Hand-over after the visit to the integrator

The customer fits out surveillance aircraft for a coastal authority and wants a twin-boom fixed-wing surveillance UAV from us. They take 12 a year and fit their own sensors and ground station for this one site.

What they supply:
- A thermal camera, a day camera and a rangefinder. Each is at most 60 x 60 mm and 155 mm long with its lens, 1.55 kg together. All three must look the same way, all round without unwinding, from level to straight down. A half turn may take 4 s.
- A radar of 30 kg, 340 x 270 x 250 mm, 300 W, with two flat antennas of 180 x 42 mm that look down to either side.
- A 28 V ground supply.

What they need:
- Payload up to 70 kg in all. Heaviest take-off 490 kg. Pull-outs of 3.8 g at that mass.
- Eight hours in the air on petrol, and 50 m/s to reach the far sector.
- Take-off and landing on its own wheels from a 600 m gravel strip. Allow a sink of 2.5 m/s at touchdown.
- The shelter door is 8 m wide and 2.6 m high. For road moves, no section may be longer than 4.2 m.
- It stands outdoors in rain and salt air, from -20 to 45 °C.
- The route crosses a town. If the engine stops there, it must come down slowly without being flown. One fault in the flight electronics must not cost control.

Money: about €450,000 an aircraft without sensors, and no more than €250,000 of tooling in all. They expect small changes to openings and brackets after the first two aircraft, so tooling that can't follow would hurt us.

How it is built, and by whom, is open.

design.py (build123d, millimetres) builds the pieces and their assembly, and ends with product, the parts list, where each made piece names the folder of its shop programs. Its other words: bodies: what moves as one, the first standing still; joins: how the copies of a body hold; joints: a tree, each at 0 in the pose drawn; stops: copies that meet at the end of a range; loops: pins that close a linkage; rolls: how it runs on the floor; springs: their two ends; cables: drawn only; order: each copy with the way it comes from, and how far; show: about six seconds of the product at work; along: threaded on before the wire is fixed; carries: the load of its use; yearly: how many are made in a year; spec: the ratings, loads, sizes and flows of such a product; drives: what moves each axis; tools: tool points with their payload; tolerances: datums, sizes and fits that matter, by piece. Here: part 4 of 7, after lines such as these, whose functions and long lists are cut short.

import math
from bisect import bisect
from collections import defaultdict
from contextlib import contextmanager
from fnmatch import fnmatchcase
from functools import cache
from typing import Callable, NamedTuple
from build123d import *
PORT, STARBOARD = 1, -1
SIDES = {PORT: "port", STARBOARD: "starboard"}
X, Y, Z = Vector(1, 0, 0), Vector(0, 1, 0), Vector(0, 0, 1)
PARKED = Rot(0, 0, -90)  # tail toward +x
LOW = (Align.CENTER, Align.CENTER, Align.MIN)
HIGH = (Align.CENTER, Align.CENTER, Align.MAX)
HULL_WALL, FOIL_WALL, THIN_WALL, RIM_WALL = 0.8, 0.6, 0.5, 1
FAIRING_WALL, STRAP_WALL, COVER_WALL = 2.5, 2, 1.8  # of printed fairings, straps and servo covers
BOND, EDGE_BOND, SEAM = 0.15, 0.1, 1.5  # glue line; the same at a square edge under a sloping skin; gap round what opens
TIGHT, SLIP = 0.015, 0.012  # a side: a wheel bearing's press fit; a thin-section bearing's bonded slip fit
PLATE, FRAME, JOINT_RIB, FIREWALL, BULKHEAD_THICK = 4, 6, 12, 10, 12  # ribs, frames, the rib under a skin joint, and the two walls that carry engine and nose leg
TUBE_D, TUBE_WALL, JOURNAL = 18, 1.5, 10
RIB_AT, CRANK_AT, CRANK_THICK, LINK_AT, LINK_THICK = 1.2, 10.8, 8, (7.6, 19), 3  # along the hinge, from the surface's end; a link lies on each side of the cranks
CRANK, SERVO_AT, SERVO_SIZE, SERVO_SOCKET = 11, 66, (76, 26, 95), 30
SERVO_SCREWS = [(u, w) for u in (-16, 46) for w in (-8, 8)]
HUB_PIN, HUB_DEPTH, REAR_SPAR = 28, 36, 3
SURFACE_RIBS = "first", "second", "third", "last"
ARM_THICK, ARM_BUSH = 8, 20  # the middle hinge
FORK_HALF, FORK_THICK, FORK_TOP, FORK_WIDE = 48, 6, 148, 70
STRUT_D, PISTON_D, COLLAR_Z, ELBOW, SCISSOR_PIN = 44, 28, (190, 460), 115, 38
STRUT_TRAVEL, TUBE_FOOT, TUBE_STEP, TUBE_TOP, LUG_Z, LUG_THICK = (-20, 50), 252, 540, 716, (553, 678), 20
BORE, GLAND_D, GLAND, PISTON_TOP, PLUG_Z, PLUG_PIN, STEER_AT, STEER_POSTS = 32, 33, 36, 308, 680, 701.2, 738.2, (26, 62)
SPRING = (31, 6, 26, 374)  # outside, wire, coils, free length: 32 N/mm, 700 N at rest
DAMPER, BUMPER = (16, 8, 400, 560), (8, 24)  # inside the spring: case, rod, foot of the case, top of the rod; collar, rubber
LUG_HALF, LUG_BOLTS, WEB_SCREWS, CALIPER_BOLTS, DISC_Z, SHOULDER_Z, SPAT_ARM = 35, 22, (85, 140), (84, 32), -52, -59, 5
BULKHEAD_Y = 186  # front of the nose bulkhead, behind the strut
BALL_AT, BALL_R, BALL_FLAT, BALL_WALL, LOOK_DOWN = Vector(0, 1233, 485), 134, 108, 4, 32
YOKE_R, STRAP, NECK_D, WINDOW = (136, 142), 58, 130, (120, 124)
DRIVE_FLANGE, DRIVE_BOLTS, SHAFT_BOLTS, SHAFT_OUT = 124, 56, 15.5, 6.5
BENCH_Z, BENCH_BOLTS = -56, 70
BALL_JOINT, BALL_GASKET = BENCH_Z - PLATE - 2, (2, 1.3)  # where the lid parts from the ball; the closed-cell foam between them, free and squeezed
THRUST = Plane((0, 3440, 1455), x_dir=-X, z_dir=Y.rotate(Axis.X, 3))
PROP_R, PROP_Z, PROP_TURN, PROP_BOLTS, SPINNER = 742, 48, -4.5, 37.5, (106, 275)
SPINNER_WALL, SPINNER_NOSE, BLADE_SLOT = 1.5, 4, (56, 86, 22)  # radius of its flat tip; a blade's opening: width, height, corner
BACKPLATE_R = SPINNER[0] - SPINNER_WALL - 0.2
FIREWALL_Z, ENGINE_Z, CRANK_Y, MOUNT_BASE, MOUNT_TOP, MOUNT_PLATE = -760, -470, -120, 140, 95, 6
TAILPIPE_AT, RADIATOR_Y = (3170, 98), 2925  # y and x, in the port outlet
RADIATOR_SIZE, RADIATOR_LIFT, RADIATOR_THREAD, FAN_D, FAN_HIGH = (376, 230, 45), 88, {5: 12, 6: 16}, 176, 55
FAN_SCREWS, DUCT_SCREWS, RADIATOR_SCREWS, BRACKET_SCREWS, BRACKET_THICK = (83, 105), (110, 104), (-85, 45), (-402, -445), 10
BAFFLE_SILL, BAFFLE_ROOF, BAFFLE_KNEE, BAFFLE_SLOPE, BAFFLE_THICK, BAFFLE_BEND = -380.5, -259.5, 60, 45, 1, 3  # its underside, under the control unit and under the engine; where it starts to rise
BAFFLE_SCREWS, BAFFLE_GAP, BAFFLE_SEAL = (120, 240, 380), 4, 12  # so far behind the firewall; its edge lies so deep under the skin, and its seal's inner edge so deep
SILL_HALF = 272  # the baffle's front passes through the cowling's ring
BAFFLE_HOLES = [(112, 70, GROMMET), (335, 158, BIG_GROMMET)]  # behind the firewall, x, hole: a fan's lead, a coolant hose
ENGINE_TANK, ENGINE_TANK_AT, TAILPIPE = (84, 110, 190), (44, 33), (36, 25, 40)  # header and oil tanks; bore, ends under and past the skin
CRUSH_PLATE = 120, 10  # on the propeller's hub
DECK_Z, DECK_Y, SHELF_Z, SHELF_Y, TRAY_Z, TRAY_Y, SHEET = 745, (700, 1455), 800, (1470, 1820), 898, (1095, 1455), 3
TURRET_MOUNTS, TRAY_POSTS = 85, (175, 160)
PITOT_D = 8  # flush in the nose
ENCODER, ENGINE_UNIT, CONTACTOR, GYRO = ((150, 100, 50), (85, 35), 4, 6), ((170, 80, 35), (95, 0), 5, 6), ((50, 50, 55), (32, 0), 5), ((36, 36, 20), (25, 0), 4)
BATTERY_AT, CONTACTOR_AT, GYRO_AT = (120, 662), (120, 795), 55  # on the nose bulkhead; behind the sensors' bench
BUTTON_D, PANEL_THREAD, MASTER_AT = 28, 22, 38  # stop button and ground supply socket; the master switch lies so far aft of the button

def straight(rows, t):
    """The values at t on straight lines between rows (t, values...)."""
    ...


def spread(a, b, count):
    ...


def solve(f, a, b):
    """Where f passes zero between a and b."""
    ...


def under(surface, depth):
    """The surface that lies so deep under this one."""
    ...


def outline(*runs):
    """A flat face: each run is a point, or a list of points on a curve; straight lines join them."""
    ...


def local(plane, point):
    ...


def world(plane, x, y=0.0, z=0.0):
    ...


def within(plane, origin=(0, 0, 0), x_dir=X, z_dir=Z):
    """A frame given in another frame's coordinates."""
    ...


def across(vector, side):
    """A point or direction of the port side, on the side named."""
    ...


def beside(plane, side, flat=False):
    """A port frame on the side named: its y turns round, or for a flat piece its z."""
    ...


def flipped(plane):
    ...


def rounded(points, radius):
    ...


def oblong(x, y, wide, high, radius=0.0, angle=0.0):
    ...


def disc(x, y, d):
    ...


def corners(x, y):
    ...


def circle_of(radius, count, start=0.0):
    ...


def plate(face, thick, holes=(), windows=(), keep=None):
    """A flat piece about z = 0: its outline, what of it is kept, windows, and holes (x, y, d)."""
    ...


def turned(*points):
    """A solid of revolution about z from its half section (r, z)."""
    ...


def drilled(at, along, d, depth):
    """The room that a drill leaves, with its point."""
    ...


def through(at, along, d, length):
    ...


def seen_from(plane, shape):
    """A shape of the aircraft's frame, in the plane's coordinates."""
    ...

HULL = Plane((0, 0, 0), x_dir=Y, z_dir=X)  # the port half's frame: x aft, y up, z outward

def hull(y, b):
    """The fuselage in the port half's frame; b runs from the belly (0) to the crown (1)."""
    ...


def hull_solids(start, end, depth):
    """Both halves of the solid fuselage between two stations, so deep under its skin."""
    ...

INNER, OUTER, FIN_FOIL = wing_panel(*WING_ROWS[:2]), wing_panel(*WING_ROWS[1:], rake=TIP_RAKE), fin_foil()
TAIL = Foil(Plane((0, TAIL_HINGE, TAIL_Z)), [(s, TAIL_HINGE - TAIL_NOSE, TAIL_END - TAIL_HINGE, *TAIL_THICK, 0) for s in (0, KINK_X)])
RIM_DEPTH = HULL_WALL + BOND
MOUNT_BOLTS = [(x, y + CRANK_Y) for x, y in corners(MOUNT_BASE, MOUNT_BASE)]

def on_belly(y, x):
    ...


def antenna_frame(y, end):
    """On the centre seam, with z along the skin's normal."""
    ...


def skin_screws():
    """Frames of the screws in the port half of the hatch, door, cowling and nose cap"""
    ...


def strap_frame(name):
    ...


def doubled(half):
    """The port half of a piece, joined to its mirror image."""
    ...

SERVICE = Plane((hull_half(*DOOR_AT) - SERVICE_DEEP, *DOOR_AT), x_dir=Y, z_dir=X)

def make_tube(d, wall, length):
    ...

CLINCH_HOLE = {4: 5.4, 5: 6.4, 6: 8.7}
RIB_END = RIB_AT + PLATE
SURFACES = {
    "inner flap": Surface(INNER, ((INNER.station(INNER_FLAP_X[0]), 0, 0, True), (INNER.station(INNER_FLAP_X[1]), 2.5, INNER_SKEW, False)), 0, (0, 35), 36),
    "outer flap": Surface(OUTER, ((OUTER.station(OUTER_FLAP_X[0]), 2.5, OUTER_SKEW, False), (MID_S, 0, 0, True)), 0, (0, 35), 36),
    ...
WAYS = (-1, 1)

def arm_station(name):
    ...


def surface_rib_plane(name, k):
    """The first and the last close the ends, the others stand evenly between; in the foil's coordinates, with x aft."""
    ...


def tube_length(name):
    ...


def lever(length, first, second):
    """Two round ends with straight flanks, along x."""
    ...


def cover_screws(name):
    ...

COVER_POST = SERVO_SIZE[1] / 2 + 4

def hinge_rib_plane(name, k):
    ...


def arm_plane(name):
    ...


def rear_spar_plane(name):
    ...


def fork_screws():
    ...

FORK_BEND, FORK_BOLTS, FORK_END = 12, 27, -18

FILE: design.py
def make_fork():
    with BuildPart() as fork:
        with BuildSketch(Plane.XZ):
            for grow, mode in ((FORK_THICK, Mode.ADD), (0, Mode.SUBTRACT)):
                with Locations((0, FORK_TOP - FORK_THICK - 200)):
                    RectangleRounded(2 * (FORK_HALF + grow), 2 * (200 + grow), FORK_BEND + grow, mode=mode)
        extrude(amount=FORK_WIDE / 2, both=True)
        split(bisect_by=Plane.XY.offset(FORK_END))
        for at, d in [(Vector(), 10.5), *((p, 5) for p in fork_screws())]:
            add(through(at, X, d, 200), mode=Mode.SUBTRACT)
        with Locations((0, 0, FORK_TOP)), PolarLocations(FORK_BOLTS, 4, 45):
            Hole(3.3, FORK_THICK)
    return fork.part


COLLAR_THICK = 15


def make_piston():
    r, big, shoulder = PISTON_D / 2 - 0.025, STRUT_D / 2 - 0.01, TUBE_FOOT - 4 - STRUT_TRAVEL[1]
    with BuildPart() as piston:
        add(turned((0, FORK_TOP), (34, FORK_TOP), (34, FORK_TOP + 8), (big, FORK_TOP + 8), (big, shoulder - 0.5), (big - 0.5, shoulder), (r, shoulder), (r, PISTON_TOP - 1), (r - 1, PISTON_TOP), (0, PISTON_TOP)))
        add(drilled((0, 0, PISTON_TOP), -Z, 10, 24), mode=Mode.SUBTRACT)
        add(drilled((0, 0, FORK_TOP), Z, 20, 95), mode=Mode.SUBTRACT)
        add(through((0, -big, COLLAR_Z[0]), Y, 6.2, 2 * 16), mode=Mode.SUBTRACT)
        with PolarLocations(FORK_BOLTS, 4, 45):
            Cylinder(3, 2 * (FORK_TOP + 9), mode=Mode.SUBTRACT)
    return piston.part


def make_piston_head():
    r = BORE / 2 - 0.15
    return turned((5.25, 0), (r - 0.5, 0), (r, 0.5), (r, 19.5), (r - 0.5, 20), (5.25, 20))


def make_gland():
    """Pressed into the tube's foot; its flange holds the wiper. The press closes its bore by 0.05."""
    r, bore = GLAND_D / 2 + 0.04, PISTON_D / 2 + 0.025
    return turned((17, -4), (STRUT_D / 2, -4), (STRUT_D / 2, 0), (r, 0), (r, GLAND - 0.5), (r - 0.5, GLAND), (bore, GLAND), (bore, -1), (17, -1))


def make_strut_spring():
    return make_ring(SPRING[0], SPRING[0] - 2 * SPRING[1], PLUG_Z - PISTON_TOP - 20)


def make_damper_rod():
    """Its stud and collar clamp the piston head."""
    _, rod, _, top = DAMPER
    seat = PISTON_TOP + 20
    return turned((0, PISTON_TOP - 18), (5, PISTON_TOP - 18), (5, seat), (8.5, seat), (8.5, seat + BUMPER[0]), (rod / 2, seat + BUMPER[0]), (rod / 2, top), (0, top))


def make_damper_case():
    case, rod, foot, top = DAMPER
    bore, end = rod / 2 + 0.03, top + STRUT_TRAVEL[1] + 5
    return turned((bore, foot), (case / 2, foot), (case / 2, PLUG_Z), (4, PLUG_Z), (4, PLUG_Z + 10), (0, PLUG_Z + 10), (0, end), (bore, end))


def make_thrust_washer(on_shaft):
    """The two halves of a 40 x 60 x 13 bearing, each with half the cage."""
    return turned((20, 0), (30, 0), (30, 6.48), (20, 6.48)) if on_shaft else turned((21, 6.52), (30, 6.52), (30, 13), (21, 13))


def make_steering_tube():
    with BuildPart() as tube:
        add(turned((BORE / 2, TUBE_FOOT + GLAND + 0.5), (GLAND_D / 2, TUBE_FOOT + GLAND), (GLAND_D / 2, TUBE_FOOT), (STRUT_D / 2, TUBE_FOOT), (STRUT_D / 2, TUBE_STEP), (19.98, TUBE_STEP), (19.98, TUBE_TOP - 1), (19, TUBE_TOP), (BORE / 2, TUBE_TOP)))
        add(through((0, 0, PLUG_PIN), X, 6, 60), mode=Mode.SUBTRACT)
        add(through((0, -STRUT_D / 2, COLLAR_Z[1]), Y, 6.2, 16), mode=Mode.SUBTRACT)
    return tube.part

def make_steering_plug():
    r, top = BORE / 2 - 0.15, STEER_AT - CRANK_AT
    with BuildPart() as plug:
        add(turned((0, PLUG_Z), (r - 0.5, PLUG_Z), (r, PLUG_Z + 0.5), (r, TUBE_TOP), (9, TUBE_TOP), (9, top), (0, top)))
        add(drilled((0, 0, top), -Z, JOURNAL, 14), mode=Mode.SUBTRACT)
        add(drilled((0, 0, PLUG_Z), Z, 8, 14), mode=Mode.SUBTRACT)
        add(through((0, 0, PLUG_PIN), X, 6, 60), mode=Mode.SUBTRACT)
        add(through((0, 0, top - CRANK_THICK / 2), Y, 4, 60), mode=Mode.SUBTRACT)
    return plug.part


def make_collar():
    """The lug for a scissor link points aft; the screw in front keys it to the leg."""
    with BuildPart() as collar:
        with BuildSketch():
            Circle(STRUT_D / 2 + 6)
            add(oblong(6.05, 30, 12, 32))
            add(oblong(0, -26, 16, 16, 3))
        extrude(amount=COLLAR_THICK / 2, both=True)
        Hole(STRUT_D / 2 + 0.02)
        add(through((6, SCISSOR_PIN, 0), X, 6, 20), mode=Mode.SUBTRACT)
        add(through((0, -28, 0), Y, 6, 20), mode=Mode.SUBTRACT)
    return collar.part


SCISSOR = math.hypot(ELBOW - SCISSOR_PIN, (COLLAR_Z[1] - COLLAR_Z[0]) / 2)


def make_scissor_link(tapped):
    return plate(lever(SCISSOR, 7.5, 7.5), 8, [(0, 0, 8), (SCISSOR, 0, 6 if tapped else 8)])


def make_steering_lug(upper):
    with BuildPart() as lug:
        with BuildSketch():
            Circle(LUG_HALF)
            add(oblong(0, BULKHEAD_Y / 2, 2 * LUG_HALF, BULKHEAD_Y))
            add(oblong(0, 95, 26, 90, 12), mode=Mode.SUBTRACT)
        extrude(amount=LUG_THICK / 2, both=True)
        Hole(22)
        for way in WAYS:
            add(drilled((way * LUG_BOLTS, BULKHEAD_Y, 0), -Y, 8, 26), mode=Mode.SUBTRACT)
            for y in WEB_SCREWS:
                add(drilled((way * LUG_HALF, y, 0), X * -way, 6, 16), mode=Mode.SUBTRACT)
            if upper:
                add(through((way * STEER_POSTS[0], STEER_POSTS[1], 0), Z, 6, 30), mode=Mode.SUBTRACT)
    return lug.part


def web_screws():
    return [(y, z + LUG_THICK / 2) for y in WEB_SCREWS for z in LUG_Z]


def make_steering_web():
    """One on each side ties the two lugs into a box; x aft from the leg, y up it."""
    middle, high = sum(LUG_Z) / 2 + LUG_THICK / 2, LUG_Z[1] - LUG_Z[0] + LUG_THICK + 4
    return plate(oblong(sum(WEB_SCREWS) / 2, middle, 90, high, 8), PLATE, [*((y, z, 6.6) for y, z in web_screws()), (sum(WEB_SCREWS) / 2, middle, 44)])


def make_steering_plate():
    """In the servo's frame: x aft."""
    holes = [(0, 0, JOURNAL + 4), *((u, w, 4.5) for u, w in SERVO_SCREWS), *((STEER_POSTS[1], way * STEER_POSTS[0], 6.6) for way in WAYS)]
    return plate(rounded([(-26, -17), (74, -40), (74, 40), (-26, 17)], 8), PLATE, holes)


# ---------------------------------------------------------------- turret

BALL = Plane(BALL_AT, x_dir=X, z_dir=(-Y).rotate(Axis.X, LOOK_DOWN))  # z is the line of sight
TILT_DRIVE = within(BALL, (BALL_FLAT - 5, 0, 0), Y, X)
PAN_DRIVE = Plane((BALL_AT.X, BALL_AT.Y, DECK_Z + SHEET + 15 + PLATE), x_dir=X, z_dir=-Z)
GYRO_FRAME = within(BALL, (GYRO_AT, 0, BENCH_Z - PLATE), Y, -Z)
YOKE_FLAT = BALL_FLAT - 5 + SHAFT_OUT
CAP_BOLTS, ENCODER_BOLTS, SEAT = 45.75, 31, 20 - SLIP
SENSORS = {"Thermal camera": ((-26, -30), (60, 60, 105), 54, 45), "Day camera": ((-26, 34), (50, 52, 115), 44, 35), "Rangefinder": ((21, 0), (26, 60, 140), 22, 15)}  # place, case, lens, its length


def make_drive_housing():
    """z = 0 is its output face."""
    with BuildPart() as housing:
        add(turned((23, 0), (DRIVE_FLANGE / 2, 0), (DRIVE_FLANGE / 2, -6), (49, -6), (49, -42), (42.53, -42), (42.53, -15), (40.5, -15), (40.5, -9), (26.5, -9), (26 + SLIP, -8.5), (26 + SLIP, -2), (23, -2)))
        with PolarLocations(DRIVE_BOLTS, 4, 45):
            Hole(2)
        for x, y in circle_of(CAP_BOLTS, 4):
            add(drilled((x, y, -42), Z, 3, 11), mode=Mode.SUBTRACT)
    return housing.part


def make_drive_cap():
    with BuildPart() as cap:
        add(turned((23, -49), (49, -49), (49, -42), (42.5, -42), (42.5, -40.5), (42, -40), (26.5, -40), (26 + SLIP, -40.5), (26 + SLIP, -47), (23, -47)))
        with PolarLocations(CAP_BOLTS, 4):
            Cylinder(1.7, 200, mode=Mode.SUBTRACT)
        with PolarLocations(ENCODER_BOLTS, 2, 45):
            Cylinder(1.5, 200, mode=Mode.SUBTRACT)
        with Locations((0, 38)):
            Cylinder(3, 200, mode=Mode.SUBTRACT)
    return cap.part


def make_drive_shaft():
    with BuildPart() as shaft:
        add(turned((11, SHAFT_OUT), (19.5, SHAFT_OUT), (SEAT, SHAFT_OUT - 0.5), (SEAT, -9), (21.5, -9), (21.5, -13), (27.5, -13), (27.5, -15), (25.48, -15), (25.48, -30), (21.5, -30), (21.5, -40), (SEAT, -40),
                   (SEAT, -57.5), (19.5, -58), (11, -58)))
        for x, y in circle_of(SHAFT_BOLTS, 4, 45):
            add(drilled((x, y, SHAFT_OUT), -Z, 4, 13), mode=Mode.SUBTRACT)
    return shaft.part


def make_trunnion():
    with BuildPart() as trunnion:
        add(turned((11, SHAFT_OUT), (SEAT, SHAFT_OUT), (SEAT, -6.5), (19.5, -7), (11, -7)))
        with PolarLocations(SHAFT_BOLTS, 4, 45):
            Hole(2)
    return trunnion.part


def make_stator():
    return turned((31.5, -15), (32, -15), (32, -10), (40, -10), (40, -15), (42.5, -15), (42.5, -28), (40, -28), (40, -34), (32, -34), (32, -28), (31.5, -28))


def make_encoder_reader():
    with BuildPart() as reader:
        add(make_ring(70, 51, 10))
        with PolarLocations(ENCODER_BOLTS, 2, 135):
            Hole(1.7)
    return reader.part


def make_slip_ring():
    with BuildPart() as stator:
        add(turned((10.05, 0), (35, 0), (35, 3), (16, 3), (16, 28), (0, 28), (0, 20), (10.05, 20)))
        with PolarLocations(ENCODER_BOLTS, 2, 135):
            Hole(1.7)
    return stator.part


def make_slip_rotor():
    return turned((0, -20), (10.97, -20), (10.97, -0.5), (10, -0.5), (10, 19.9), (0, 19.9))


def make_turret_plate():
    size = 2 * TURRET_MOUNTS + 26
    with BuildPart() as mount:
        add(plate(oblong(0, 0, size, size, 13), PLATE, [(0, 0, 50), *((x, y, 4.5) for x, y in corners(TURRET_MOUNTS, TURRET_MOUNTS))]))
        with Locations((0, 0, PLATE / 2)), PolarLocations(DRIVE_BOLTS, 4, 45):
            CounterSinkHole(2.25, 4.5, counter_sink_angle=90)
    return mount.part


def ball_body(r, flat):
    return Rot(0, 90, 0) * (Solid.make_sphere(r) & Solid.make_box(400, 400, 2 * flat, Plane((-200, -200, -flat))))


def make_yoke():
    top = PAN_DRIVE.origin.Z - SHAFT_OUT - BALL_AT.Z
    with BuildPart() as yoke:
        with BuildSketch(Plane.YZ):
            Circle(STRAP)
            add(outline([(STRAP, 0), (STRAP + 3, 50), (STRAP + 16, 90), (STRAP + 34, 112)], (STRAP + 34, 150), (-STRAP - 34, 150), [(-STRAP - 34, 112), (-STRAP - 16, 90), (-STRAP - 3, 50), (-STRAP, 0)]))
        extrude(amount=150, both=True)
        Sphere(YOKE_R[1], mode=Mode.INTERSECT)
        add(turned((0, 105), (NECK_D / 2 + 12, 105), (NECK_D / 2 + 12, 146), (NECK_D / 2 + 3, 150), (NECK_D / 2 + 3, 168), (NECK_D / 2, 170), (NECK_D / 2, top), (0, top)))
        add(ball_body(YOKE_R[0], YOKE_FLAT), mode=Mode.SUBTRACT)
        with Locations((0, 0, top - 8)):
            Cylinder(NECK_D / 2 - 4, top - 60, align=HIGH, mode=Mode.SUBTRACT)
        channel = Solid.make_sphere(YOKE_R[1] - 2.2) & Solid.make_box(200, 10, 200, Plane((-200, -5, -8)))  # for the cable, to the hollow trunnion
        add(channel, mode=Mode.SUBTRACT)
        add(through((0, 0, top), Z, 20, 30), mode=Mode.SUBTRACT)
        for a, b in circle_of(SHAFT_BOLTS, 4, 45):
            add(through((a, b, top), Z, 4.5, 30), mode=Mode.SUBTRACT)
            with Locations(*(Plane((way * (YOKE_FLAT + 38), a, b), z_dir=X * way) for way in WAYS)):
                CounterBoreHole(2.25, 4, 30, 40)
    return yoke.part


def window_prism(grow):
    return Solid.extrude(oblong(0, 0, WINDOW[0] + grow, WINDOW[1] + grow, 8 + grow / 2), Z * 200)


def make_ball():
    with BuildPart() as ball:
        add(ball_body(BALL_R, BALL_FLAT))
        room = ball_body(BALL_R - BALL_WALL, BALL_FLAT - 5)
        for x, y in corners(BENCH_BOLTS, BENCH_BOLTS):
            room -= Solid.extrude(Pos(0, 0, BENCH_Z) * oblong(x * 1.18, y * 1.18, 52, 16, 7.9, math.degrees(math.atan2(y, x))), Z * 14)
        room -= through((-BALL_FLAT + 7, 0, 0), X, 64, 12)
        add(room, mode=Mode.SUBTRACT)
        split(bisect_by=Plane.XY.offset(BALL_JOINT))
        with Locations(*((x, y, BENCH_Z) for x, y in corners(BENCH_BOLTS, BENCH_BOLTS))):
            Cylinder(2.5, 11, align=LOW, mode=Mode.SUBTRACT)
        add(window_prism(-8), mode=Mode.SUBTRACT)
        add(window_prism(0.6) - Solid.make_sphere(BALL_R - 2.2), mode=Mode.SUBTRACT)
        add(through((0, 0, 0), X, 46, 300), mode=Mode.SUBTRACT)
        add(through((-BALL_FLAT, 0, 0), X, 52.1, 2 * 8), mode=Mode.SUBTRACT)  # seat for the idler bearing
        with Locations(Plane((BALL_FLAT, 0, 0), x_dir=Y, z_dir=X)), PolarLocations(DRIVE_BOLTS, 4, 45):
            CounterSinkHole(2.25, 4.5, 6, counter_sink_angle=90)
    return ball.part


def ball_rim(r, flat, inset=0.0):
    """The section of a ball at the lid's joint."""
    return (disc(0, 0, 2 * (math.sqrt(r**2 - BALL_JOINT**2) - inset)) & oblong(0, 0, 2 * (flat - inset), 2 * r)).face()


def make_ball_gasket():
    return plate(ball_rim(BALL_R, BALL_FLAT, 0.8), BALL_GASKET[0], windows=[ball_rim(BALL_R - BALL_WALL, BALL_FLAT - 5)])


def make_ball_lid():
    """Its posts set the gasket's squeeze; a lip inside the gasket locates it and enters the ball."""
    back, seat = BENCH_Z - PLATE, BALL_JOINT - BALL_GASKET[1]
    with BuildPart() as lid:
        add(ball_body(BALL_R, BALL_FLAT))
        add(ball_body(BALL_R - BALL_WALL, BALL_FLAT - 5), mode=Mode.SUBTRACT)
        split(bisect_by=Plane.XY.offset(seat), keep=Keep.BOTTOM)
        for z, high, inset in ((seat - 2.5, 2.5, -1), (seat, 3, 0.5)):
            with BuildSketch(Plane.XY.offset(z)):
                add(ball_rim(BALL_R - BALL_WALL, BALL_FLAT - 5, inset))
                add(ball_rim(BALL_R - BALL_WALL, BALL_FLAT - 5, 2.5), mode=Mode.SUBTRACT)
                add(oblong(BALL_FLAT, 0, 20, 60), mode=Mode.SUBTRACT)  # for the tilt drive's flange
            extrude(amount=high)
        for x, y in corners(BENCH_BOLTS, BENCH_BOLTS):
            add(Solid.make_cylinder(7.5, 60, Plane((x, y, back), z_dir=-Z)) & Solid.make_sphere(BALL_R - 1))
        with Locations(*(Plane((x, y, back - 46), z_dir=-Z) for x, y in corners(BENCH_BOLTS, BENCH_BOLTS))):
            CounterBoreHole(2.25, 4, 40, 50)
    return lid.part


def make_window():
    with BuildPart() as window:
        Sphere(BALL_R, rotation=(0, 90, 0))
        Sphere(BALL_R - 2, rotation=(0, 90, 0), mode=Mode.SUBTRACT)
        add(window_prism(0), mode=Mode.INTERSECT)
    return window.part


def sensor_screws(name):
    return [(0, way * (SENSORS[name][1][1] / 2 - 8)) for way in WAYS]


def make_bench():
    holes = [(x + dx, y + dy, 4.5) for name, ((x, y), *_) in SENSORS.items() for dx, dy in sensor_screws(name)]
    return plate(disc(0, 0, 216), PLATE, [*holes, *((x, y, 4.5) for x, y in corners(BENCH_BOLTS, BENCH_BOLTS)), (-76, 0, 24), *((GYRO_AT, y, 4) for y, _ in corners(*GYRO[1]))], keep=oblong(0, 0, 190, 300))


def make_sensor(name):
    _, size, lens, long = SENSORS[name]
    with BuildPart() as sensor:
        Box(*size, align=LOW)
        fillet(sensor.edges().filter_by(Axis.Z), 4)
        with Locations((0, 0, size[2])):
            Cylinder(lens / 2, long, align=LOW)
        with Locations(*sensor_screws(name)):
            Cylinder(2, 10, align=LOW, mode=Mode.SUBTRACT)
    return sensor.part


# ---------------------------------------------------------------- engine and propeller

ISOLATOR, SNUBBER = (44, 22, 24), 4  # a pair squeezes the mount's base on each through bolt: diameter, height, spigot; the washer that keeps it captive
ENGINE_BOLTS, GENERATOR_BOLTS, STRUT_SIZE = 108, 52, (22, 1.5)
BASE_Z = FIREWALL_Z + 0.5 + ISOLATOR[1]
EXHAUST_AT, THROTTLE_AT, TANK_BOLTS, THROTTLE_HIGH = (0, CRANK_Y - 132, -378), (132, CRANK_Y, -370), (22, -11), 66
STRUT_FOOT, STRUT_HEAD = Vector(MOUNT_BASE - 24, MOUNT_BASE - 24, BASE_Z + MOUNT_PLATE), Vector(MOUNT_TOP, MOUNT_TOP, ENGINE_Z - MOUNT_PLATE)
STRUT_LEAN = (STRUT_HEAD - STRUT_FOOT).get_angle(Z)
BLADE = [(40, 54, 44, 58), (110, 64, 30, 58), (230, 84, 18, 49), (400, 94, 12, 33), (570, 92, 8, 25), (690, 78, 5, 21), (PROP_R, 34, 3, 19.5)]  # radius, chord, thickness, angle: from 230 outward that of a true helix of 1650 pitch, flatter at the root


def make_engine():
    with BuildPart() as engine:
        for z, long, r in [(ENGINE_Z, 30, 128), (ENGINE_Z + 30, 85, 118), (ENGINE_Z + 115, 30, 128), (ENGINE_Z + 145, 85, 118), (ENGINE_Z + 230, 30, 122)]:
            with Locations((0, CRANK_Y, z)):
                Cylinder(r, long, align=LOW)
        extrude(Pos(0, 0, ENGINE_Z + 260) * Rot(0, 0, -90) * lever(-CRANK_Y, 82, 70), 80, dir=Z)  # the reduction gear
        add(turned((0, -130), (62, -130), (42, -18), (0, -18)))
        with Locations(EXHAUST_AT):
            Box(56, 30, 176, align=(Align.CENTER, Align.MIN, Align.CENTER))
        with Locations(THROTTLE_AT):
            Box(30, 60, 100, align=(Align.MAX, Align.CENTER, Align.CENTER))
        with Locations((0, 0, -18)):
            Hole(20.05, 60)
        with Locations(Plane((0, CRANK_Y, ENGINE_Z), z_dir=-Z, x_dir=X)):
            with PolarLocations(ENGINE_BOLTS, 4, 45):
                Hole(5, 24)
            with PolarLocations(GENERATOR_BOLTS, 4, 45):
                Hole(3, 16)
        for way in WAYS:
            add(through(Vector(EXHAUST_AT) + Z * (way * 72), Y, 8, 2 * 18), mode=Mode.SUBTRACT)
            add(through(Vector(THROTTLE_AT) + Z * (way * 38), X, 6, 2 * 16), mode=Mode.SUBTRACT)
    return engine.part


def make_engine_shaft():
    """Propeller flange: six M8 on a 75 circle."""
    with BuildPart() as shaft:
        add(turned((0, -77.9), (20, -77.9), (20, -17.5), (50, -17.5), (50, 0), (12.48, 0), (12.48, 24), (11.5, 25), (0, 25)))
        with PolarLocations(PROP_BOLTS, 6):
            Hole(4)
    return shaft.part


def make_generator():
    with BuildPart() as generator:
        add(turned((0, 0), (65, 0), (65, 80), (30, 80), (25, 100), (0, 100)))
        with PolarLocations(GENERATOR_BOLTS, 4, 45):
            Hole(3.3)
    return generator.part


EXHAUST = within(THRUST, EXHAUST_AT, X, -Y)


def exhaust_pipe():
    """A frame in the silencer, with z through the middle of the port outlet."""
    start = world(EXHAUST, -60, 0, 68)
    run = world(HULL, on_belly(*TAILPIPE_AT).origin) - start
    return Plane(start, z_dir=run), run.length


def make_silencer():
    """z leaves the engine's exhaust face; y is the engine's axis."""
    pipe, skin = exhaust_pipe()
    with BuildPart() as silencer:
        extrude(oblong(0, 0, 50, 168, 10), 6)
        Cylinder(20, 50, align=LOW)
        add(through((0, 0, 68), X, 100, 220))
        add(seen_from(EXHAUST, Solid.make_cylinder(TAILPIPE[0] / 2, skin - TAILPIPE[1], pipe)))
        with Locations((0, 72), (0, -72)):
            Hole(4.5)
    return silencer.part


def make_tailpipe():
    """z = 0 lies in the skin. It goes on after the cowling, and lets the gas out clear of it, in a sleeve of cooling air."""
    r, start, end = TAILPIPE[0] / 2, -TAILPIPE[1] - 20, TAILPIPE[2]
    return turned((r, start), (r + 3.5, start), (r + 3.5, start + 16), (r + 1.5, start + 16), (r + 1.5, end), (r, end))


def make_throttle_body():
    """z leaves the engine's inlet face; the servo stands on +x."""
    with BuildPart() as body:
        extrude(oblong(0, 0, 56, 94, 12), 6)
        Cylinder(25, THROTTLE_HIGH, align=LOW)
        with Locations((38, 0, 36)):
            Box(34, 44, 44)
        Hole(20)
        with Locations((0, 38), (0, -38)):
            Hole(3.3)
        add(through((6, 0, 36), X, 6.05, 58), mode=Mode.SUBTRACT)
    return body.part


def make_butterfly():
    with BuildPart() as butterfly:
        add(through((6, 0, 36), X, 6, 57.8))
        with Locations((0, 0, 36)):
            Cylinder(19.7, 1.5)
    return butterfly.part


def make_air_filter():
    """In the throttle body's frame; it draws from ahead."""
    with BuildPart() as box:
        extrude(Pos(0, 0, THROTTLE_HIGH) * oblong(0, -85, 70, 240, 30), 28)
        with Locations((0, 0, THROTTLE_HIGH)):
            Cylinder(28, 7, align=HIGH)
            Cylinder(25, 7, align=HIGH, mode=Mode.SUBTRACT)
            Cylinder(20, 24, align=LOW, mode=Mode.SUBTRACT)
        with Locations((0, -100, THROTTLE_HIGH + 14)):
            Box(44, 220, 20, mode=Mode.SUBTRACT)
    return box.part


COOLER = (lambda belly: Plane(belly.origin - belly.z_dir * RADIATOR_LIFT, x_dir=X, z_dir=-belly.z_dir))(antenna_frame(RADIATOR_Y, -1))  # the radiator's inlet face; z inward


def fan_places():
    return [(side * RADIATOR_SIZE[0] / 4, 0) for side in SIDES]


def radiator_holes():
    """Place, way in and thread: for the fans, the duct and the brackets."""
    wide, _, deep = RADIATOR_SIZE
    return [*((Vector(x + dx, dy, deep), -Z, 5) for x, _ in fan_places() for dx, dy in corners(*FAN_SCREWS)), *((Vector(x, y, 0), Z, 5) for x, y in corners(*DUCT_SCREWS)),
            *((Vector(side * wide / 2, y, deep / 2), X * -side, 6) for side in SIDES for y in RADIATOR_SCREWS)]


def make_radiator():
    wide, long, deep = RADIATOR_SIZE
    with BuildPart() as radiator:
        Box(*RADIATOR_SIZE, align=LOW)
        with Locations(*((0, y) for y in spread(24 - long / 2, long / 2 - 24, 16))):
            Box(wide - 36, 9, 2 * deep, mode=Mode.SUBTRACT)
        for at, along, d in radiator_holes():
            add(through(at, along, d, 2 * RADIATOR_THREAD[d]), mode=Mode.SUBTRACT)
    return radiator.part


def make_fan():
    """In its shroud, which covers half of the radiator; its wheel is drawn as one with it"""
    size = RADIATOR_SIZE[0] / 2 - 1, RADIATOR_SIZE[1]
    with BuildPart() as fan:
        Box(*size, 14, align=LOW)
        Cylinder(FAN_D / 2 + 3, FAN_HIGH, align=LOW)
        Box(size[0] - 6, size[1] - 34, 11, align=LOW, mode=Mode.SUBTRACT)
        Hole(FAN_D / 2)
        with Locations((0, 0, 16)):
            Cylinder(36, FAN_HIGH - 16, align=LOW)
        with Locations((0, 0, 35)), PolarLocations(FAN_D / 4 + 16, 7):
            Box(FAN_D / 2 - 30, 44, 2, rotation=(35, 0, 0))
        with Locations(*corners(*FAN_SCREWS)):
            Hole(2.75)
    return fan.part


def make_radiator_duct():
    """From the cowling's inlets to the radiator; a strip of sealant closes its lip"""
    wide, long, _ = RADIATOR_SIZE
    room = seen_from(COOLER, hull_solids(RADIATOR_Y - 160, RADIATOR_Y + 200, HULL_WALL + 0.6)[0])
    with BuildPart() as half:
        Box(wide / 2, long, 120, align=(Align.MIN, Align.CENTER, Align.MAX))
        add(room, mode=Mode.INTERSECT)
        extrude(Pos(0, 0, -4) * oblong(0, 0, wide - 6, long - 6, 4), -120, mode=Mode.SUBTRACT)
        extrude(oblong(0, 0, wide - 30, long - 36, 6), -10, mode=Mode.SUBTRACT)
        with Locations(*corners(*DUCT_SCREWS)):
            Hole(3.25, 5)
    return doubled(half.part)


BRACKET_X = (RADIATOR_SIZE[0] + BRACKET_THICK) / 2
BRACKET = within(THRUST, (-BRACKET_X, 0, FIREWALL_Z + 0.5), Z, -X)  # x aft from the firewall, y up
BAFFLE = within(THRUST, (0, BAFFLE_SILL, FIREWALL_Z + 0.5), Z, Y)  # x aft, z up
BAFFLE_RISE = BAFFLE_ROOF - BAFFLE_SILL
BAFFLE_TOP = BAFFLE_KNEE + BAFFLE_RISE / math.tan(math.radians(BAFFLE_SLOPE))
BAFFLE_ROWS = [(0, 0), (BAFFLE_KNEE, 0), (BAFFLE_TOP, BAFFLE_RISE), (700, BAFFLE_RISE)]


def on_baffle(s, x):
    """A frame on its upper face, in its own coordinates."""
    up = Z.rotate(Axis.Y, -BAFFLE_SLOPE * (BAFFLE_KNEE < s < BAFFLE_TOP))
    return Plane(Vector(s, x, *straight(BAFFLE_ROWS, s)) + up * BAFFLE_THICK, x_dir=Y, z_dir=up)


def baffle_holes():
    """Frame and diameter of each."""
    return [(on_baffle(s, side * x), d) for s, x, d in [*BAFFLE_HOLES, *((s, BRACKET_X, 5.5) for s in BAFFLE_SCREWS)] for side in SIDES]


def exhaust_window():
    """Round the silencer's flange."""
    return oblong(EXHAUST_AT[2] - FIREWALL_Z - 0.5, 0, 178, 60, 14)


@cache
def baffle_edge(depth, start=1, drop=0.0):
    """Runs of points (aft, out) along sill, ramp and roof that lie so deep under the cowling; drop: so far below the baffle."""
    inner = under(hull, depth)
    place = lambda s: world(BAFFLE, s, 0, straight(BAFFLE_ROWS, s)[0] - drop)

    def half(s):
        y = place(s).Y
        for _ in range(4):
            p = inner(y, solve(lambda b: inner(y, b).Y - place(s).Z, 0.001, 0.6))
            y += place(s).Y - p.X
        return s, p.Z if s > BAFFLE_KNEE else SILL_HALF

    end = local(BAFFLE, world(HULL, inner(solve(lambda y: local(BAFFLE, world(HULL, inner(y, 0.001))).Z - BAFFLE_RISE + drop, 3100, 3400), 0.001))).X
    roof = [half(end - (end - BAFFLE_TOP) * t * t) for t in spread(1, 0.15, 10)]
    runs = [[half(s) for s in spread(max(a, start), b, 3)] for a, b in ((0, BAFFLE_KNEE), (BAFFLE_KNEE, BAFFLE_TOP)) if start < b]
    return [*runs, [*roof, (end, 0), *((s, -x) for s, x in roof[::-1])], *([(s, -x) for s, x in run[::-1]] for run in runs[::-1])]


def folded(plan, low, thick):
    """A sheet that is bent as the baffle is, with its underside so far over the baffle's."""
    slide = math.tan(math.radians(BAFFLE_SLOPE / 2))
    with BuildPart() as sheet:
        with BuildSketch(Plane.XZ) as profile:
            faces = [[(s - slide * lift * (0 < k < 3), z + lift) for k, (s, z) in enumerate(BAFFLE_ROWS)] for lift in (low, low + thick)]
            add(outline(*faces[0], *faces[1][::-1]))
            for face, lift in zip(faces, (low, low + thick)):
                for corner, radius in zip(face[1:3], (BAFFLE_BEND + BAFFLE_THICK - lift, BAFFLE_BEND + lift)):
                    fillet(profile.vertices().sort_by_distance(corner)[0], radius)
        extrude(amount=400, both=True)
        extrude(plan, 200, both=True, mode=Mode.INTERSECT)
    return sheet.part


def make_baffle():
    with BuildPart() as baffle:
        add(folded(outline(*baffle_edge(BAFFLE_GAP)), 0, BAFFLE_THICK))
        extrude(exhaust_window(), 200, dir=Z, mode=Mode.SUBTRACT)
        for frame, d in baffle_holes():
            add(through(frame.origin, frame.z_dir, d, 10), mode=Mode.SUBTRACT)
    return baffle.part


def make_baffle_seal():
    """Under the baffle's edge, from behind the cowling's ring; it bears on the cowling."""
    start, drop = BAFFLE_KNEE + 45, BAFFLE_THICK + BOND
    outer, inner = baffle_edge(HULL_WALL - 0.3, start, drop), baffle_edge(BAFFLE_SEAL, start, drop)
    return folded(outline(*outer, *(run[::-1] for run in inner[::-1])), -drop, BAFFLE_THICK)


def bracket_holes():
    """Place, way in, thread and depth: for the firewall's screws and the baffle's."""
    seats = [(on_baffle(s, 0), on_baffle(s, 0).offset(-BAFFLE_THICK).origin) for s in BAFFLE_SCREWS]
    return [*(((0, y, 0), X, 6, 18) for y in BRACKET_SCREWS), *(((at.X, at.Z + BAFFLE_SILL, 0), Vector(-frame.z_dir.X, -frame.z_dir.Z), 5, 14) for frame, at in seats)]


def bracket_screws():
    return [tuple(local(BRACKET, world(COOLER, 0, y, RADIATOR_SIZE[2] / 2)))[:2] for y in RADIATOR_SCREWS]


def make_radiator_bracket():
    """It carries the radiator, and on its upper edge the baffle."""
    (x0, y0), (x1, y1) = bracket_screws()
    bottom, end = BRACKET_SCREWS[1] - 12, BAFFLE_SCREWS[-1] + 14
    top = [(end, BAFFLE_ROOF), (BAFFLE_TOP + 3, BAFFLE_ROOF), (BAFFLE_TOP - 3, BAFFLE_ROOF - 3), (BAFFLE_KNEE + 3, BAFFLE_SILL + 3), (BAFFLE_KNEE, BAFFLE_SILL - 1), (0, BAFFLE_SILL - 1)]
    window = rounded([(BAFFLE_KNEE + 14, BAFFLE_SILL - 20), (x0, y0 + 18), (x1 - 4, y1 + 16), (end - 44, BAFFLE_ROOF - 24), (BAFFLE_TOP + 10, BAFFLE_ROOF - 24)], 12)
    with BuildPart() as bracket:
        face = outline((0, bottom), (x0, y0 - 13), (x1 + 10, y1 - 10), (end, BAFFLE_ROOF - 20), *top)
        add(plate(face, BRACKET_THICK, [(x, y, 6.6) for x, y in bracket_screws()], [window]))
        for hole in bracket_holes():
            add(drilled(*hole), mode=Mode.SUBTRACT)
    return bracket.part


def engine_tank_bolts():
    return corners(TANK_BOLTS[0], 0)


def make_engine_tank():
    """For coolant or for oil; z = 0 bears on the mount's base."""
    with BuildPart() as tank:
        extrude(oblong(0, 0, *ENGINE_TANK[:2], 16), ENGINE_TANK[2])
        add(through((0, ENGINE_TANK[1] / 2, ENGINE_TANK[2] - 30), Y, 36, 20))
        with Locations(*((x, TANK_BOLTS[1]) for x, _ in engine_tank_bolts())):
            Cylinder(3, 12, align=LOW, mode=Mode.SUBTRACT)
    return tank.part


def base_tank_bolts():
    return [(side * ENGINE_TANK_AT[0] + x, ENGINE_TANK_AT[1] + TANK_BOLTS[1]) for side in SIDES for x, _ in engine_tank_bolts()]


def make_mount_base():
    size = 2 * MOUNT_BASE + ISOLATOR[0] + 4
    holes = [*((x, y, ISOLATOR[2] + 0.2) for x, y in MOUNT_BOLTS), *((x, y, 6.6) for x, y in base_tank_bolts()), *((x, y + CRANK_Y, 5) for x, y in corners(STRUT_FOOT.X, STRUT_FOOT.Y))]
    return plate(oblong(0, CRANK_Y, size, size, 20), MOUNT_PLATE, holes, [oblong(0, CRANK_Y, 236, 236, 80), *(oblong(x, y + CRANK_Y, 170, 18, 8.9, turn) for x, y, turn in ((141, 0, 90), (-141, 0, 90), (0, -141, 0)))])


def make_mount_ring():
    """An ear takes each strut, beside an engine bolt."""
    with BuildSketch() as ring:
        Circle(ENGINE_BOLTS - 6)
        with PolarLocations(0, 2, 45, 180):
            SlotCenterToCenter(2 * math.sqrt(2) * MOUNT_TOP, 48)
    return plate(ring.sketch.face(), MOUNT_PLATE, [(0, 0, 160), *((x, y, 11) for x, y in circle_of(ENGINE_BOLTS, 4, 45))])


def make_mount_strut():
    long = (STRUT_HEAD - STRUT_FOOT).length
    with BuildPart() as strut:
        add(make_tube(*STRUT_SIZE, long + 20))
        for way in WAYS:
            split(bisect_by=Plane((0, 0, way * long / 2), z_dir=Z.rotate(Axis.Y, STRUT_LEAN) * -way))
    return strut.part


def make_backplate():
    with BuildPart() as backplate:
        add(plate(disc(0, 0, 2 * BACKPLATE_R), 10, [(0, 0, 25), *((x, y, 9) for x, y in circle_of(PROP_BOLTS, 6)), *((x, y, 32) for x, y in circle_of(78, 12, 15))]))
        for x, y in circle_of(1, 6):
            add(drilled(Vector(x, y) * BACKPLATE_R, Vector(-x, -y), 4, 14), mode=Mode.SUBTRACT)
    return backplate.part


def make_crush_plate():
    """It spreads the six screws' 54 kN over the wooden hub, at 5 MPa."""
    return plate(disc(0, 0, CRUSH_PLATE[0]), CRUSH_PLATE[1], [(0, 0, 25), *((x, y, 8.5) for x, y in circle_of(PROP_BOLTS, 6))])


def make_propeller():
    rings = []
    for r, chord, thick, angle in BLADE:
        with BuildSketch(Plane((0, r, PROP_Z), x_dir=(-X).rotate(Axis.Y, angle), z_dir=Y)) as blade:
            Ellipse(chord / 2, thick / 2)
        rings.append(blade.sketch.wire())
    with BuildPart() as propeller:
        with Locations((0, 0, PROP_Z)):
            Cylinder(60, 2 * (PROP_Z - 10))
        with PolarLocations(0, 3):
            add(Solid.make_loft(rings))
        Hole(12.5)
        with PolarLocations(PROP_BOLTS, 6):
            Cylinder(4.25, 300, mode=Mode.SUBTRACT)
    return propeller.part


def spinner_flank(depth):
    """Points (r, z) so deep under its curved flank, from the skirt to the tip's flat."""
    r, long = SPINNER
    curve = lambda t: Vector(r - (r - SPINNER_NOSE) * t**2.1, 14 + (long - 17) * t)
    points = [curve(t) + (curve(t + 0.001) - curve(t)).normalized().rotate(Axis.Z, 90) * depth for t in spread(0, 1, 41)]
    last = points[-1] + (points[-1] - points[-2]) * ((long - 3 - depth - points[-1].Y) / (points[-1].Y - points[-2].Y))
    return [(r - depth, 14), *((p.X, p.Y) for p in (*points[1:-1], last))]


def blade_slot():
    wide, high, corner = BLADE_SLOT
    return oblong(0, high - 66, wide, 132, corner)


def make_spinner():
    r = SPINNER[0]
    outer, inner = spinner_flank(0), spinner_flank(SPINNER_WALL)
    with BuildPart() as spinner:
        add(turned((r, 0), outer, (0, outer[-1][1]), (0, inner[-1][1]), inner[::-1], (r - SPINNER_WALL, 0)))
        for turn in (0, 120, 240):
            add(Rot(0, 0, turn) * Solid.extrude(Plane.XZ.location * blade_slot(), Y * 150), mode=Mode.SUBTRACT)
        for x, y in circle_of(1, 6):
            add(through((x * r, y * r, 5), Vector(x, y), 4.5, 12), mode=Mode.SUBTRACT)
    return spinner.part


# ---------------------------------------------------------------- standard parts

CAP_HEAD, BUTTON_HEAD = {3: 5.5, 4: 7, 5: 8.5, 6: 10, 8: 13, 10: 16, 12: 18}, {4: (7.6, 2.2), 5: (9.5, 2.75), 6: (10.5, 3.3), 10: (17.5, 5.5)}
NUT = {5: (8, 4.7, 6.2), 6: (10, 5.2, 7), 8: (13, 6.8, 9.2), 10: (16, 8.4, 11.4), 12: (15, 3, 3), 16: (24, 14.8, 19.6), 22: (27, 3, 3)}


def socketed(body, top, d):
    with BuildPart() as screw:
        add(body)
        with BuildSketch(Plane.XY.offset(top)):
            RegularPolygon(0.33 * d, 6, major_radius=False)
        extrude(amount=-0.4 * d, mode=Mode.SUBTRACT)
    return screw.part


def make_cap_screw(d, long):
    return socketed(turned((0, -long), (d / 2, -long), (d / 2, 0), (CAP_HEAD[d] / 2, 0), (CAP_HEAD[d] / 2, d), (0, d)), d, d)


def make_button_screw(d, long):
    r, high = BUTTON_HEAD[d][0] / 2, BUTTON_HEAD[d][1]
    return socketed(turned((0, -long), (d / 2, -long), (d / 2, 0), (r, 0), (r, 0.15 * high), (0.88 * r, 0.45 * high), (0.48 * r, high), (0, high)), high, d)


def make_sunk_screw(d, long):
    return socketed(turned((0, -long), (d / 2, -long), (d / 2, -0.62 * d), (1.12 * d, 0), (0, 0)), 0, d)


def make_shoulder_screw(d, long, thread, tail, head, high):
    """Origin at the shoulder's end, which bears on the work."""
    r = d / 2 - 0.015
    return socketed(turned((0, -tail), (thread / 2, -tail), (thread / 2, 0), (r, 0), (r, long), (head / 2, long), (head / 2, long + high), (0, long + high)), long + high, thread)


def make_nut(d):
    flats, high, total = NUT[d]
    with BuildPart() as nut:
        with BuildSketch():
            RegularPolygon(flats / 2, 6, major_radius=False)
        extrude(amount=high)
        Cylinder(0.46 * flats, total, align=LOW)
        Hole(d / 2)
    return nut.part


def make_ring(outer, bore, long):
    with BuildPart() as sleeve:
        Cylinder(outer / 2, long, align=LOW)
        Hole(bore / 2)
    return sleeve.part


def make_pitot_port():
    """Its collar is bonded inside the nose"""
    r = PITOT_D / 2
    return turned((1.5, 0), (r, 0), (r, 11), (2 * r, 11), (2 * r, 12.4), (r, 13.05), (r, 14), (1.5, 14))


def make_dowel(d, long):
    return turned((0, 0), (0.4 * d, 0), (d / 2, 0.1 * d), (d / 2, long - 0.1 * d), (0.4 * d, long), (0, long))


def make_bush():
    return turned((JOURNAL / 2 + 0.01, -1), (9, -1), (9, 0), (JOURNAL / 2 + 1, 0), (JOURNAL / 2 + 1, PLATE), (JOURNAL / 2 + 0.01, PLATE))


def make_grommet(d):
    return turned((d / 2 - 1.2, -6), (d / 2 - 0.5, -6), (d / 2, -5), (d / 2, 0), (d / 2 + 2.5, 0), (d / 2 + 2.5, 1.5), (d / 2 - 1.2, 1.5))


def make_clinch_nut(d):
    r = {4: 3.95, 5: 4.35}[d]
    return turned((d / 2, -0.9), (CLINCH_HOLE[d] / 2, -0.9), (CLINCH_HOLE[d] / 2, 0), (r, 0), (r, 2), (d / 2, 2))


def make_anchor_nut():
    return turned((2, 0), (6, 0), (6, 1), (3.5, 1), (3.5, 6), (2, 6))


def make_insert(d, long):
    return turned((d / 2, 0), (d / 2 + 0.5, 0), (d / 2 + 0.5, -long), (d / 2, -long))


def make_standoff(d, flats, long, stud):
    """Hexagonal, with a stud below and a tapped hole on top."""
    with BuildPart() as standoff:
        with BuildSketch():
            RegularPolygon(flats / 2, 6, major_radius=False)
        extrude(amount=long)
        Cylinder(d / 2, stud, align=HIGH)
        with Locations((0, 0, long)):
            Hole(d / 2, min(2.4 * d, long - 1))
    return standoff.part


def make_isolator(d, high, thread, stud):
    with BuildPart() as isolator:
        Cylinder(d / 2, high, align=LOW)
        with Locations((0, 0, high)):
            Hole(thread / 2, 1.5 * thread)
        Cylinder(thread / 2, stud, align=HIGH)
    return isolator.part


def make_engine_isolator():
    """z = 0 bears on the mount's base; the steel sleeves of a pair meet in its hole."""
    d, high, spigot = ISOLATOR
    return turned((5.2, -MOUNT_PLATE / 2), (spigot / 2, -MOUNT_PLATE / 2), (spigot / 2, 0), (d / 2, 0), (d / 2, high), (5.2, high))


# ---------------------------------------------------------------- putting it together

PLACES, BODIES = defaultdict(list), defaultdict(list)
JOINS, JOINTS, LOOPS, DRIVES, GROUPS, STEPS = [], [], [], [], [], [[]]
NAMED = {}  # copies that later steps and the product refer to


def listed(vector):
    """A point or direction of the layout, in the product's frame."""
    return [round(v, 5) + 0 for v in Vector(vector).rotate(Axis.Z, PARKED.orientation.Z)]


class Fitter(NamedTuple):
    """Takes frames and ways as on the port side. A path leads from a piece's place outward; a number is so far along its own z."""

    side: int = PORT
    body: str = "airframe"

    def on(self, body):
        return self._replace(body=body)

    def place(self, name, frame, flat=False, **joins):
        PLACES[name].append(PARKED * beside(frame, self.side, flat).location)
        copy = f"{name}-{len(PLACES[name])}"
        BODIES[self.body].append(copy)
        for how, others in joins.items():
            JOINS.extend([copy, other, how] for other in ([others] if isinstance(others, str) else others))
        return copy

    def put(self, copies, *path):
        moves = [across(move, self.side) for move in path]
        way = {"from": listed(moves[0].normalized()), "travel": round(moves[0].length)} if len(moves) == 1 else {"path": [listed(move) for move in moves]}
        STEPS[-1].append({"put": copies, **(way if moves else {})})

    def one(self, name, frame, *path, flat=False, **joins):
        copy = self.place(name, frame, flat, **joins)
        self.put([copy], *(move if isinstance(move, Vector) else frame.z_dir * move for move in path))
        return copy

    def flat(self, name, frame, *path, **joins):
        return self.one(name, frame, *path, flat=True, **joins)

    def each(self, name, frame, points, travel, **joins):
        """Copies at points of the frame's x-y plane, all along its z."""
        copies = [self.place(name, within(frame, (x, y, 0)), **joins) for x, y in points]
        self.put(copies, frame.z_dir * travel)
        return copies

    def bolt(self, screw, nut, frame, points, grip, travel=120):
        self.each(screw, frame, points, travel)
        self.each(nut, flipped(frame.offset(-grip)), [(x, -y) for x, y in points], 30)

    def grommets(self, wall, frame, holes):
        for x, y, d in holes:
            self.one(f"Grommet {d}", within(frame, (x, y, 0)), 12, press=wall)

    def bearing(self, name, frame, travel, inner, **joins):
        """Its inner ring belongs to another body."""
        rings = [self.on(inner).place(name + " inner ring", frame), self.place(name + " outer ring", frame, **joins)]
        self.put(rings, frame.z_dir * travel)
        return rings

    @contextmanager
    def aside(self, name, *path):
        """What is fitted within is built as a group, and then put in."""
        STEPS.append([])
        yield
        GROUPS.append({"group": name, "steps": STEPS.pop()})
        self.put(["@" + name], *path)

    def pivot(self, frame):
        return {"at": listed(across(frame.origin, self.side)), "axis": listed(across(frame.z_dir, self.side) * self.side)}

    def hinge(self, on, frame, throw=None, **words):
        """This body turns on another about the frame's z."""
        JOINTS.append({"name": self.body, "type": "hinge", "on": on, "moves": self.body, **self.pivot(frame), **({"range": list(throw)} if throw else {}), **words})

    def driven(self, by, rated, peak, speed, brake=False):
        DRIVES.append({"joint": self.body, "by": by, "rated": rated, "peak": peak, "speed": speed, "brake": brake})


fit = Fitter()
SERVO_RATING = 20, 36, 150


def fit_servo(fit, frame, shaft_body, name="Servo"):
    """On the rib or plate that lies at the frame's z = RIB_AT."""
    pair = [fit.place(name + " case", frame), fit.on(shaft_body).place(name + " shaft", frame)]
    fit.put(pair, frame.z_dir * -140)
    fit.each("Button screw M4x12", frame.offset(RIB_END), SERVO_SCREWS, 40)
    return pair

def fit_crank(fit, frame):
    with fit.aside(f"{fit.body} crank", frame.z_dir * 30):
        crank = fit.one("Crank", within(frame, (0, 0, CRANK_AT + CRANK_THICK / 2), Y))
        fit.one("Crank bush", within(frame, (0, CRANK, CRANK_AT)), 20, press=crank)
    fit.one("Pin 4x16", within(frame, (-8, 0, CRANK_AT + CRANK_THICK / 2), Y, X), -22, press=crank)


def fit_surface(fit, name, *path, ribs=()):
    """A control surface on its three hinges, with rear spar, servo and linkage. Gives its fixed pieces."""
    foil, ends, driven, throw, _ = SURFACES[name]
    title, body = name.capitalize(), f"{SIDES[fit.side]} {name}"
    moving, link, crank = fit.on(body), fit.on(body + " link"), fit.on(body + " servo")
    hinges = [foil.hinge(end[0], way) for end, way in zip(ends, WAYS)]
    drive, long, up = hinges[driven], tube_length(name), foil.plane.z_dir
    fixed = []
    with fit.aside(body + " module", *path):
        tube = moving.one(title + " tube", drive.offset(-1 - long / 2))
        with fit.aside(f"{body} middle hinge", foil.plane.x_dir * -(long / 2 + 60)):
            arm = fit.flat(title + " hinge arm", arm_plane(name))
            fit.one("Arm bush", arm_plane(name).offset(-ARM_THICK / 2), 20, press=arm)
        inside = []
        last = len(SURFACE_RIBS) - 1
        for k in sorted(range(last + 1), key=lambda k: abs(k - last / 2)):  # the rib at the driven end is welded on, and hands the torque to the closed skin
            plane, way, to_end = surface_rib_plane(name, k), 1 if k >= last / 2 else -1, min(k, last - k) * long / last
            join = {"weld" if k == driven * last else "glue": tube}
            which = SURFACE_RIBS[1 if foil is TAIL and 0 < k < last else k]  # an elevator doesn't taper
            inside.append(moving.flat(f"{title} {which} rib", within(foil.plane, plane.origin, plane.x_dir, plane.z_dir), foil.plane.x_dir * way * (to_end + 120), **join))
        hub = moving.one("Drive hub", drive, 60, glue=tube)
        moving.one("Idler hub", hinges[1 - driven], 60, glue=tube)
        moving.one("Pin 4x18", within(drive, (-TUBE_D / 2, 0, -HUB_PIN), Y, X), 40, press=hub)
        upper = moving.one(f"{title} skin {'AB'[fit.side < 0]}", foil.plane, 60, glue=inside)
        moving.one(f"{title} skin {'AB'[fit.side > 0]}", flipped(foil.plane), 60, glue=[*inside, upper])
        for k, hinge in enumerate(hinges[: 1 if foil is FIN_FOIL else 2]):
            with fit.aside(f"{body} hinge {k + 1}", hinge.z_dir * 160):
                fixed.append(fit.flat(f"{title} {'servo' if k == driven else 'hinge'} rib", hinge_rib_plane(name, k)))
                fit.one("Hinge bush", hinge.offset(RIB_AT), -20, press=fixed[-1])
                if k == driven:
                    servo = fit_servo(fit, within(drive, (SERVO_AT, 0, 0)), crank.body, "Flap servo" if "flap" in name else "Servo")
        link.one("Tapped link", within(drive, (0, CRANK, LINK_AT[0] + LINK_THICK / 2)), 30)
        fit_crank(crank, within(drive, (SERVO_AT, 0, 0)))
        fit_crank(moving, drive)
        link.one("Link", within(drive, (0, CRANK, LINK_AT[1] + LINK_THICK / 2)), 30)
        link.each("Link screw", drive.offset(LINK_AT[0] + LINK_THICK), [(0, CRANK), (SERVO_AT, CRANK)], 30)
        fixed.append(fit.flat(title + " spar", rear_spar_plane(name), up * 90, glue=[*fixed, arm]))
        fit.one("Button screw M4x12", within(rear_spar_plane(name), (arm_station(name), 0, REAR_SPAR / 2)), 30)
        fixed += [fit.flat(rib, plane, up * 90, glue=fixed[-1]) for rib, plane in ribs]
    axis = lambda x, y: within(drive, (x, y, CRANK_AT + CRANK_THICK / 2), X, Z * -WAYS[driven])
    moving.hinge("airframe", axis(0, 0), throw)
    link.hinge(body, axis(0, CRANK), (-40, 40))
    crank.hinge("airframe", axis(SERVO_AT, 0), (-40, 40))
    LOOPS.append({"between": [link.body, crank.body], **fit.pivot(axis(SERVO_AT, CRANK))})
    moving.driven(servo, *SERVO_RATING, brake="flap" in name)
    return fixed


def fit_cover(fit, name):
    plane = SURFACES[name].foil.plane
    frame, way = (plane, 1) if name == "rudder" else (flipped(plane), -1)
    fit.one(f"{name.capitalize()} cover {SIDES[fit.side]}", frame, 50)
    fit.each("Button screw M4x12", frame.offset(COVER_POST), [(x, y * way) for x, y in cover_screws(name)], 50)


def skin_frame(frame, depth=0.0):
    """One of skin_screws(), in the aircraft's frame."""
    return within(HULL, frame.origin - frame.z_dir * depth, frame.x_dir, frame.z_dir)


def fit_skin_screws(which):
    for side in SIDES:
        for frame in skin_screws()[which]:
            Fitter(side).one("Button screw M4x12", skin_frame(frame), 30)


def fit_half(fit):
    """Half the fuselage with its rims and anchor nuts."""
    side = SIDES[fit.side]
    shell = NAMED[f"{side} shell"] = fit.one(f"Fuselage {side}", HULL)
    for name, screws in (("Nose ring", ("nose",)), ("Hatch rim", ("hatch", "door")), ("Cowl ring", ("cowl",))):
        rim = NAMED[f"{side} {name}"] = fit.one(f"{name} {side}", HULL, -340, glue=shell)
        for frame in (f for which in screws for f in skin_screws()[which]):
            fit.one("Anchor nut", flipped(skin_frame(frame, RIM_DEPTH + RIM_WALL + 0.15)), 20, glue=rim)
    with fit.aside(f"{side} service box", X * -320):
        fit.one(f"Service box {side}", SERVICE, glue=NAMED[f"{side} Hatch rim"])
        if fit.side == PORT:
            fit.one("Master switch", within(SERVICE, (MASTER_AT, 0, 0)), -50)
            fit.one("Panel nut", within(SERVICE, (MASTER_AT, 0, 3)), 70)
        fit.one("Stop switch" if fit.side == PORT else "Ground socket", SERVICE.offset(3), 90)
        fit.one("Large panel nut", flipped(SERVICE), 40)
        if fit.side == STARBOARD:
            fit.one("Earthing socket", within(SERVICE, (MASTER_AT, 0, 3)), 70)
            fit.one("Panel nut", flipped(within(SERVICE, (MASTER_AT, 0, 0))), 40)


def fit_strap(name):
    """To the port half, with the nuts of both."""
    (screw,) = skin_screws()[name]
    with fit.aside(name.lower(), X * -80):
        strap = fit.one(name, strap_frame(name))
        for side in SIDES:
            Fitter(side).one("Anchor nut", flipped(skin_frame(screw, RIM_DEPTH + STRAP_WALL + 0.2)), 20, glue=strap)
    fit.one("Button screw M4x12", skin_frame(screw), 30)
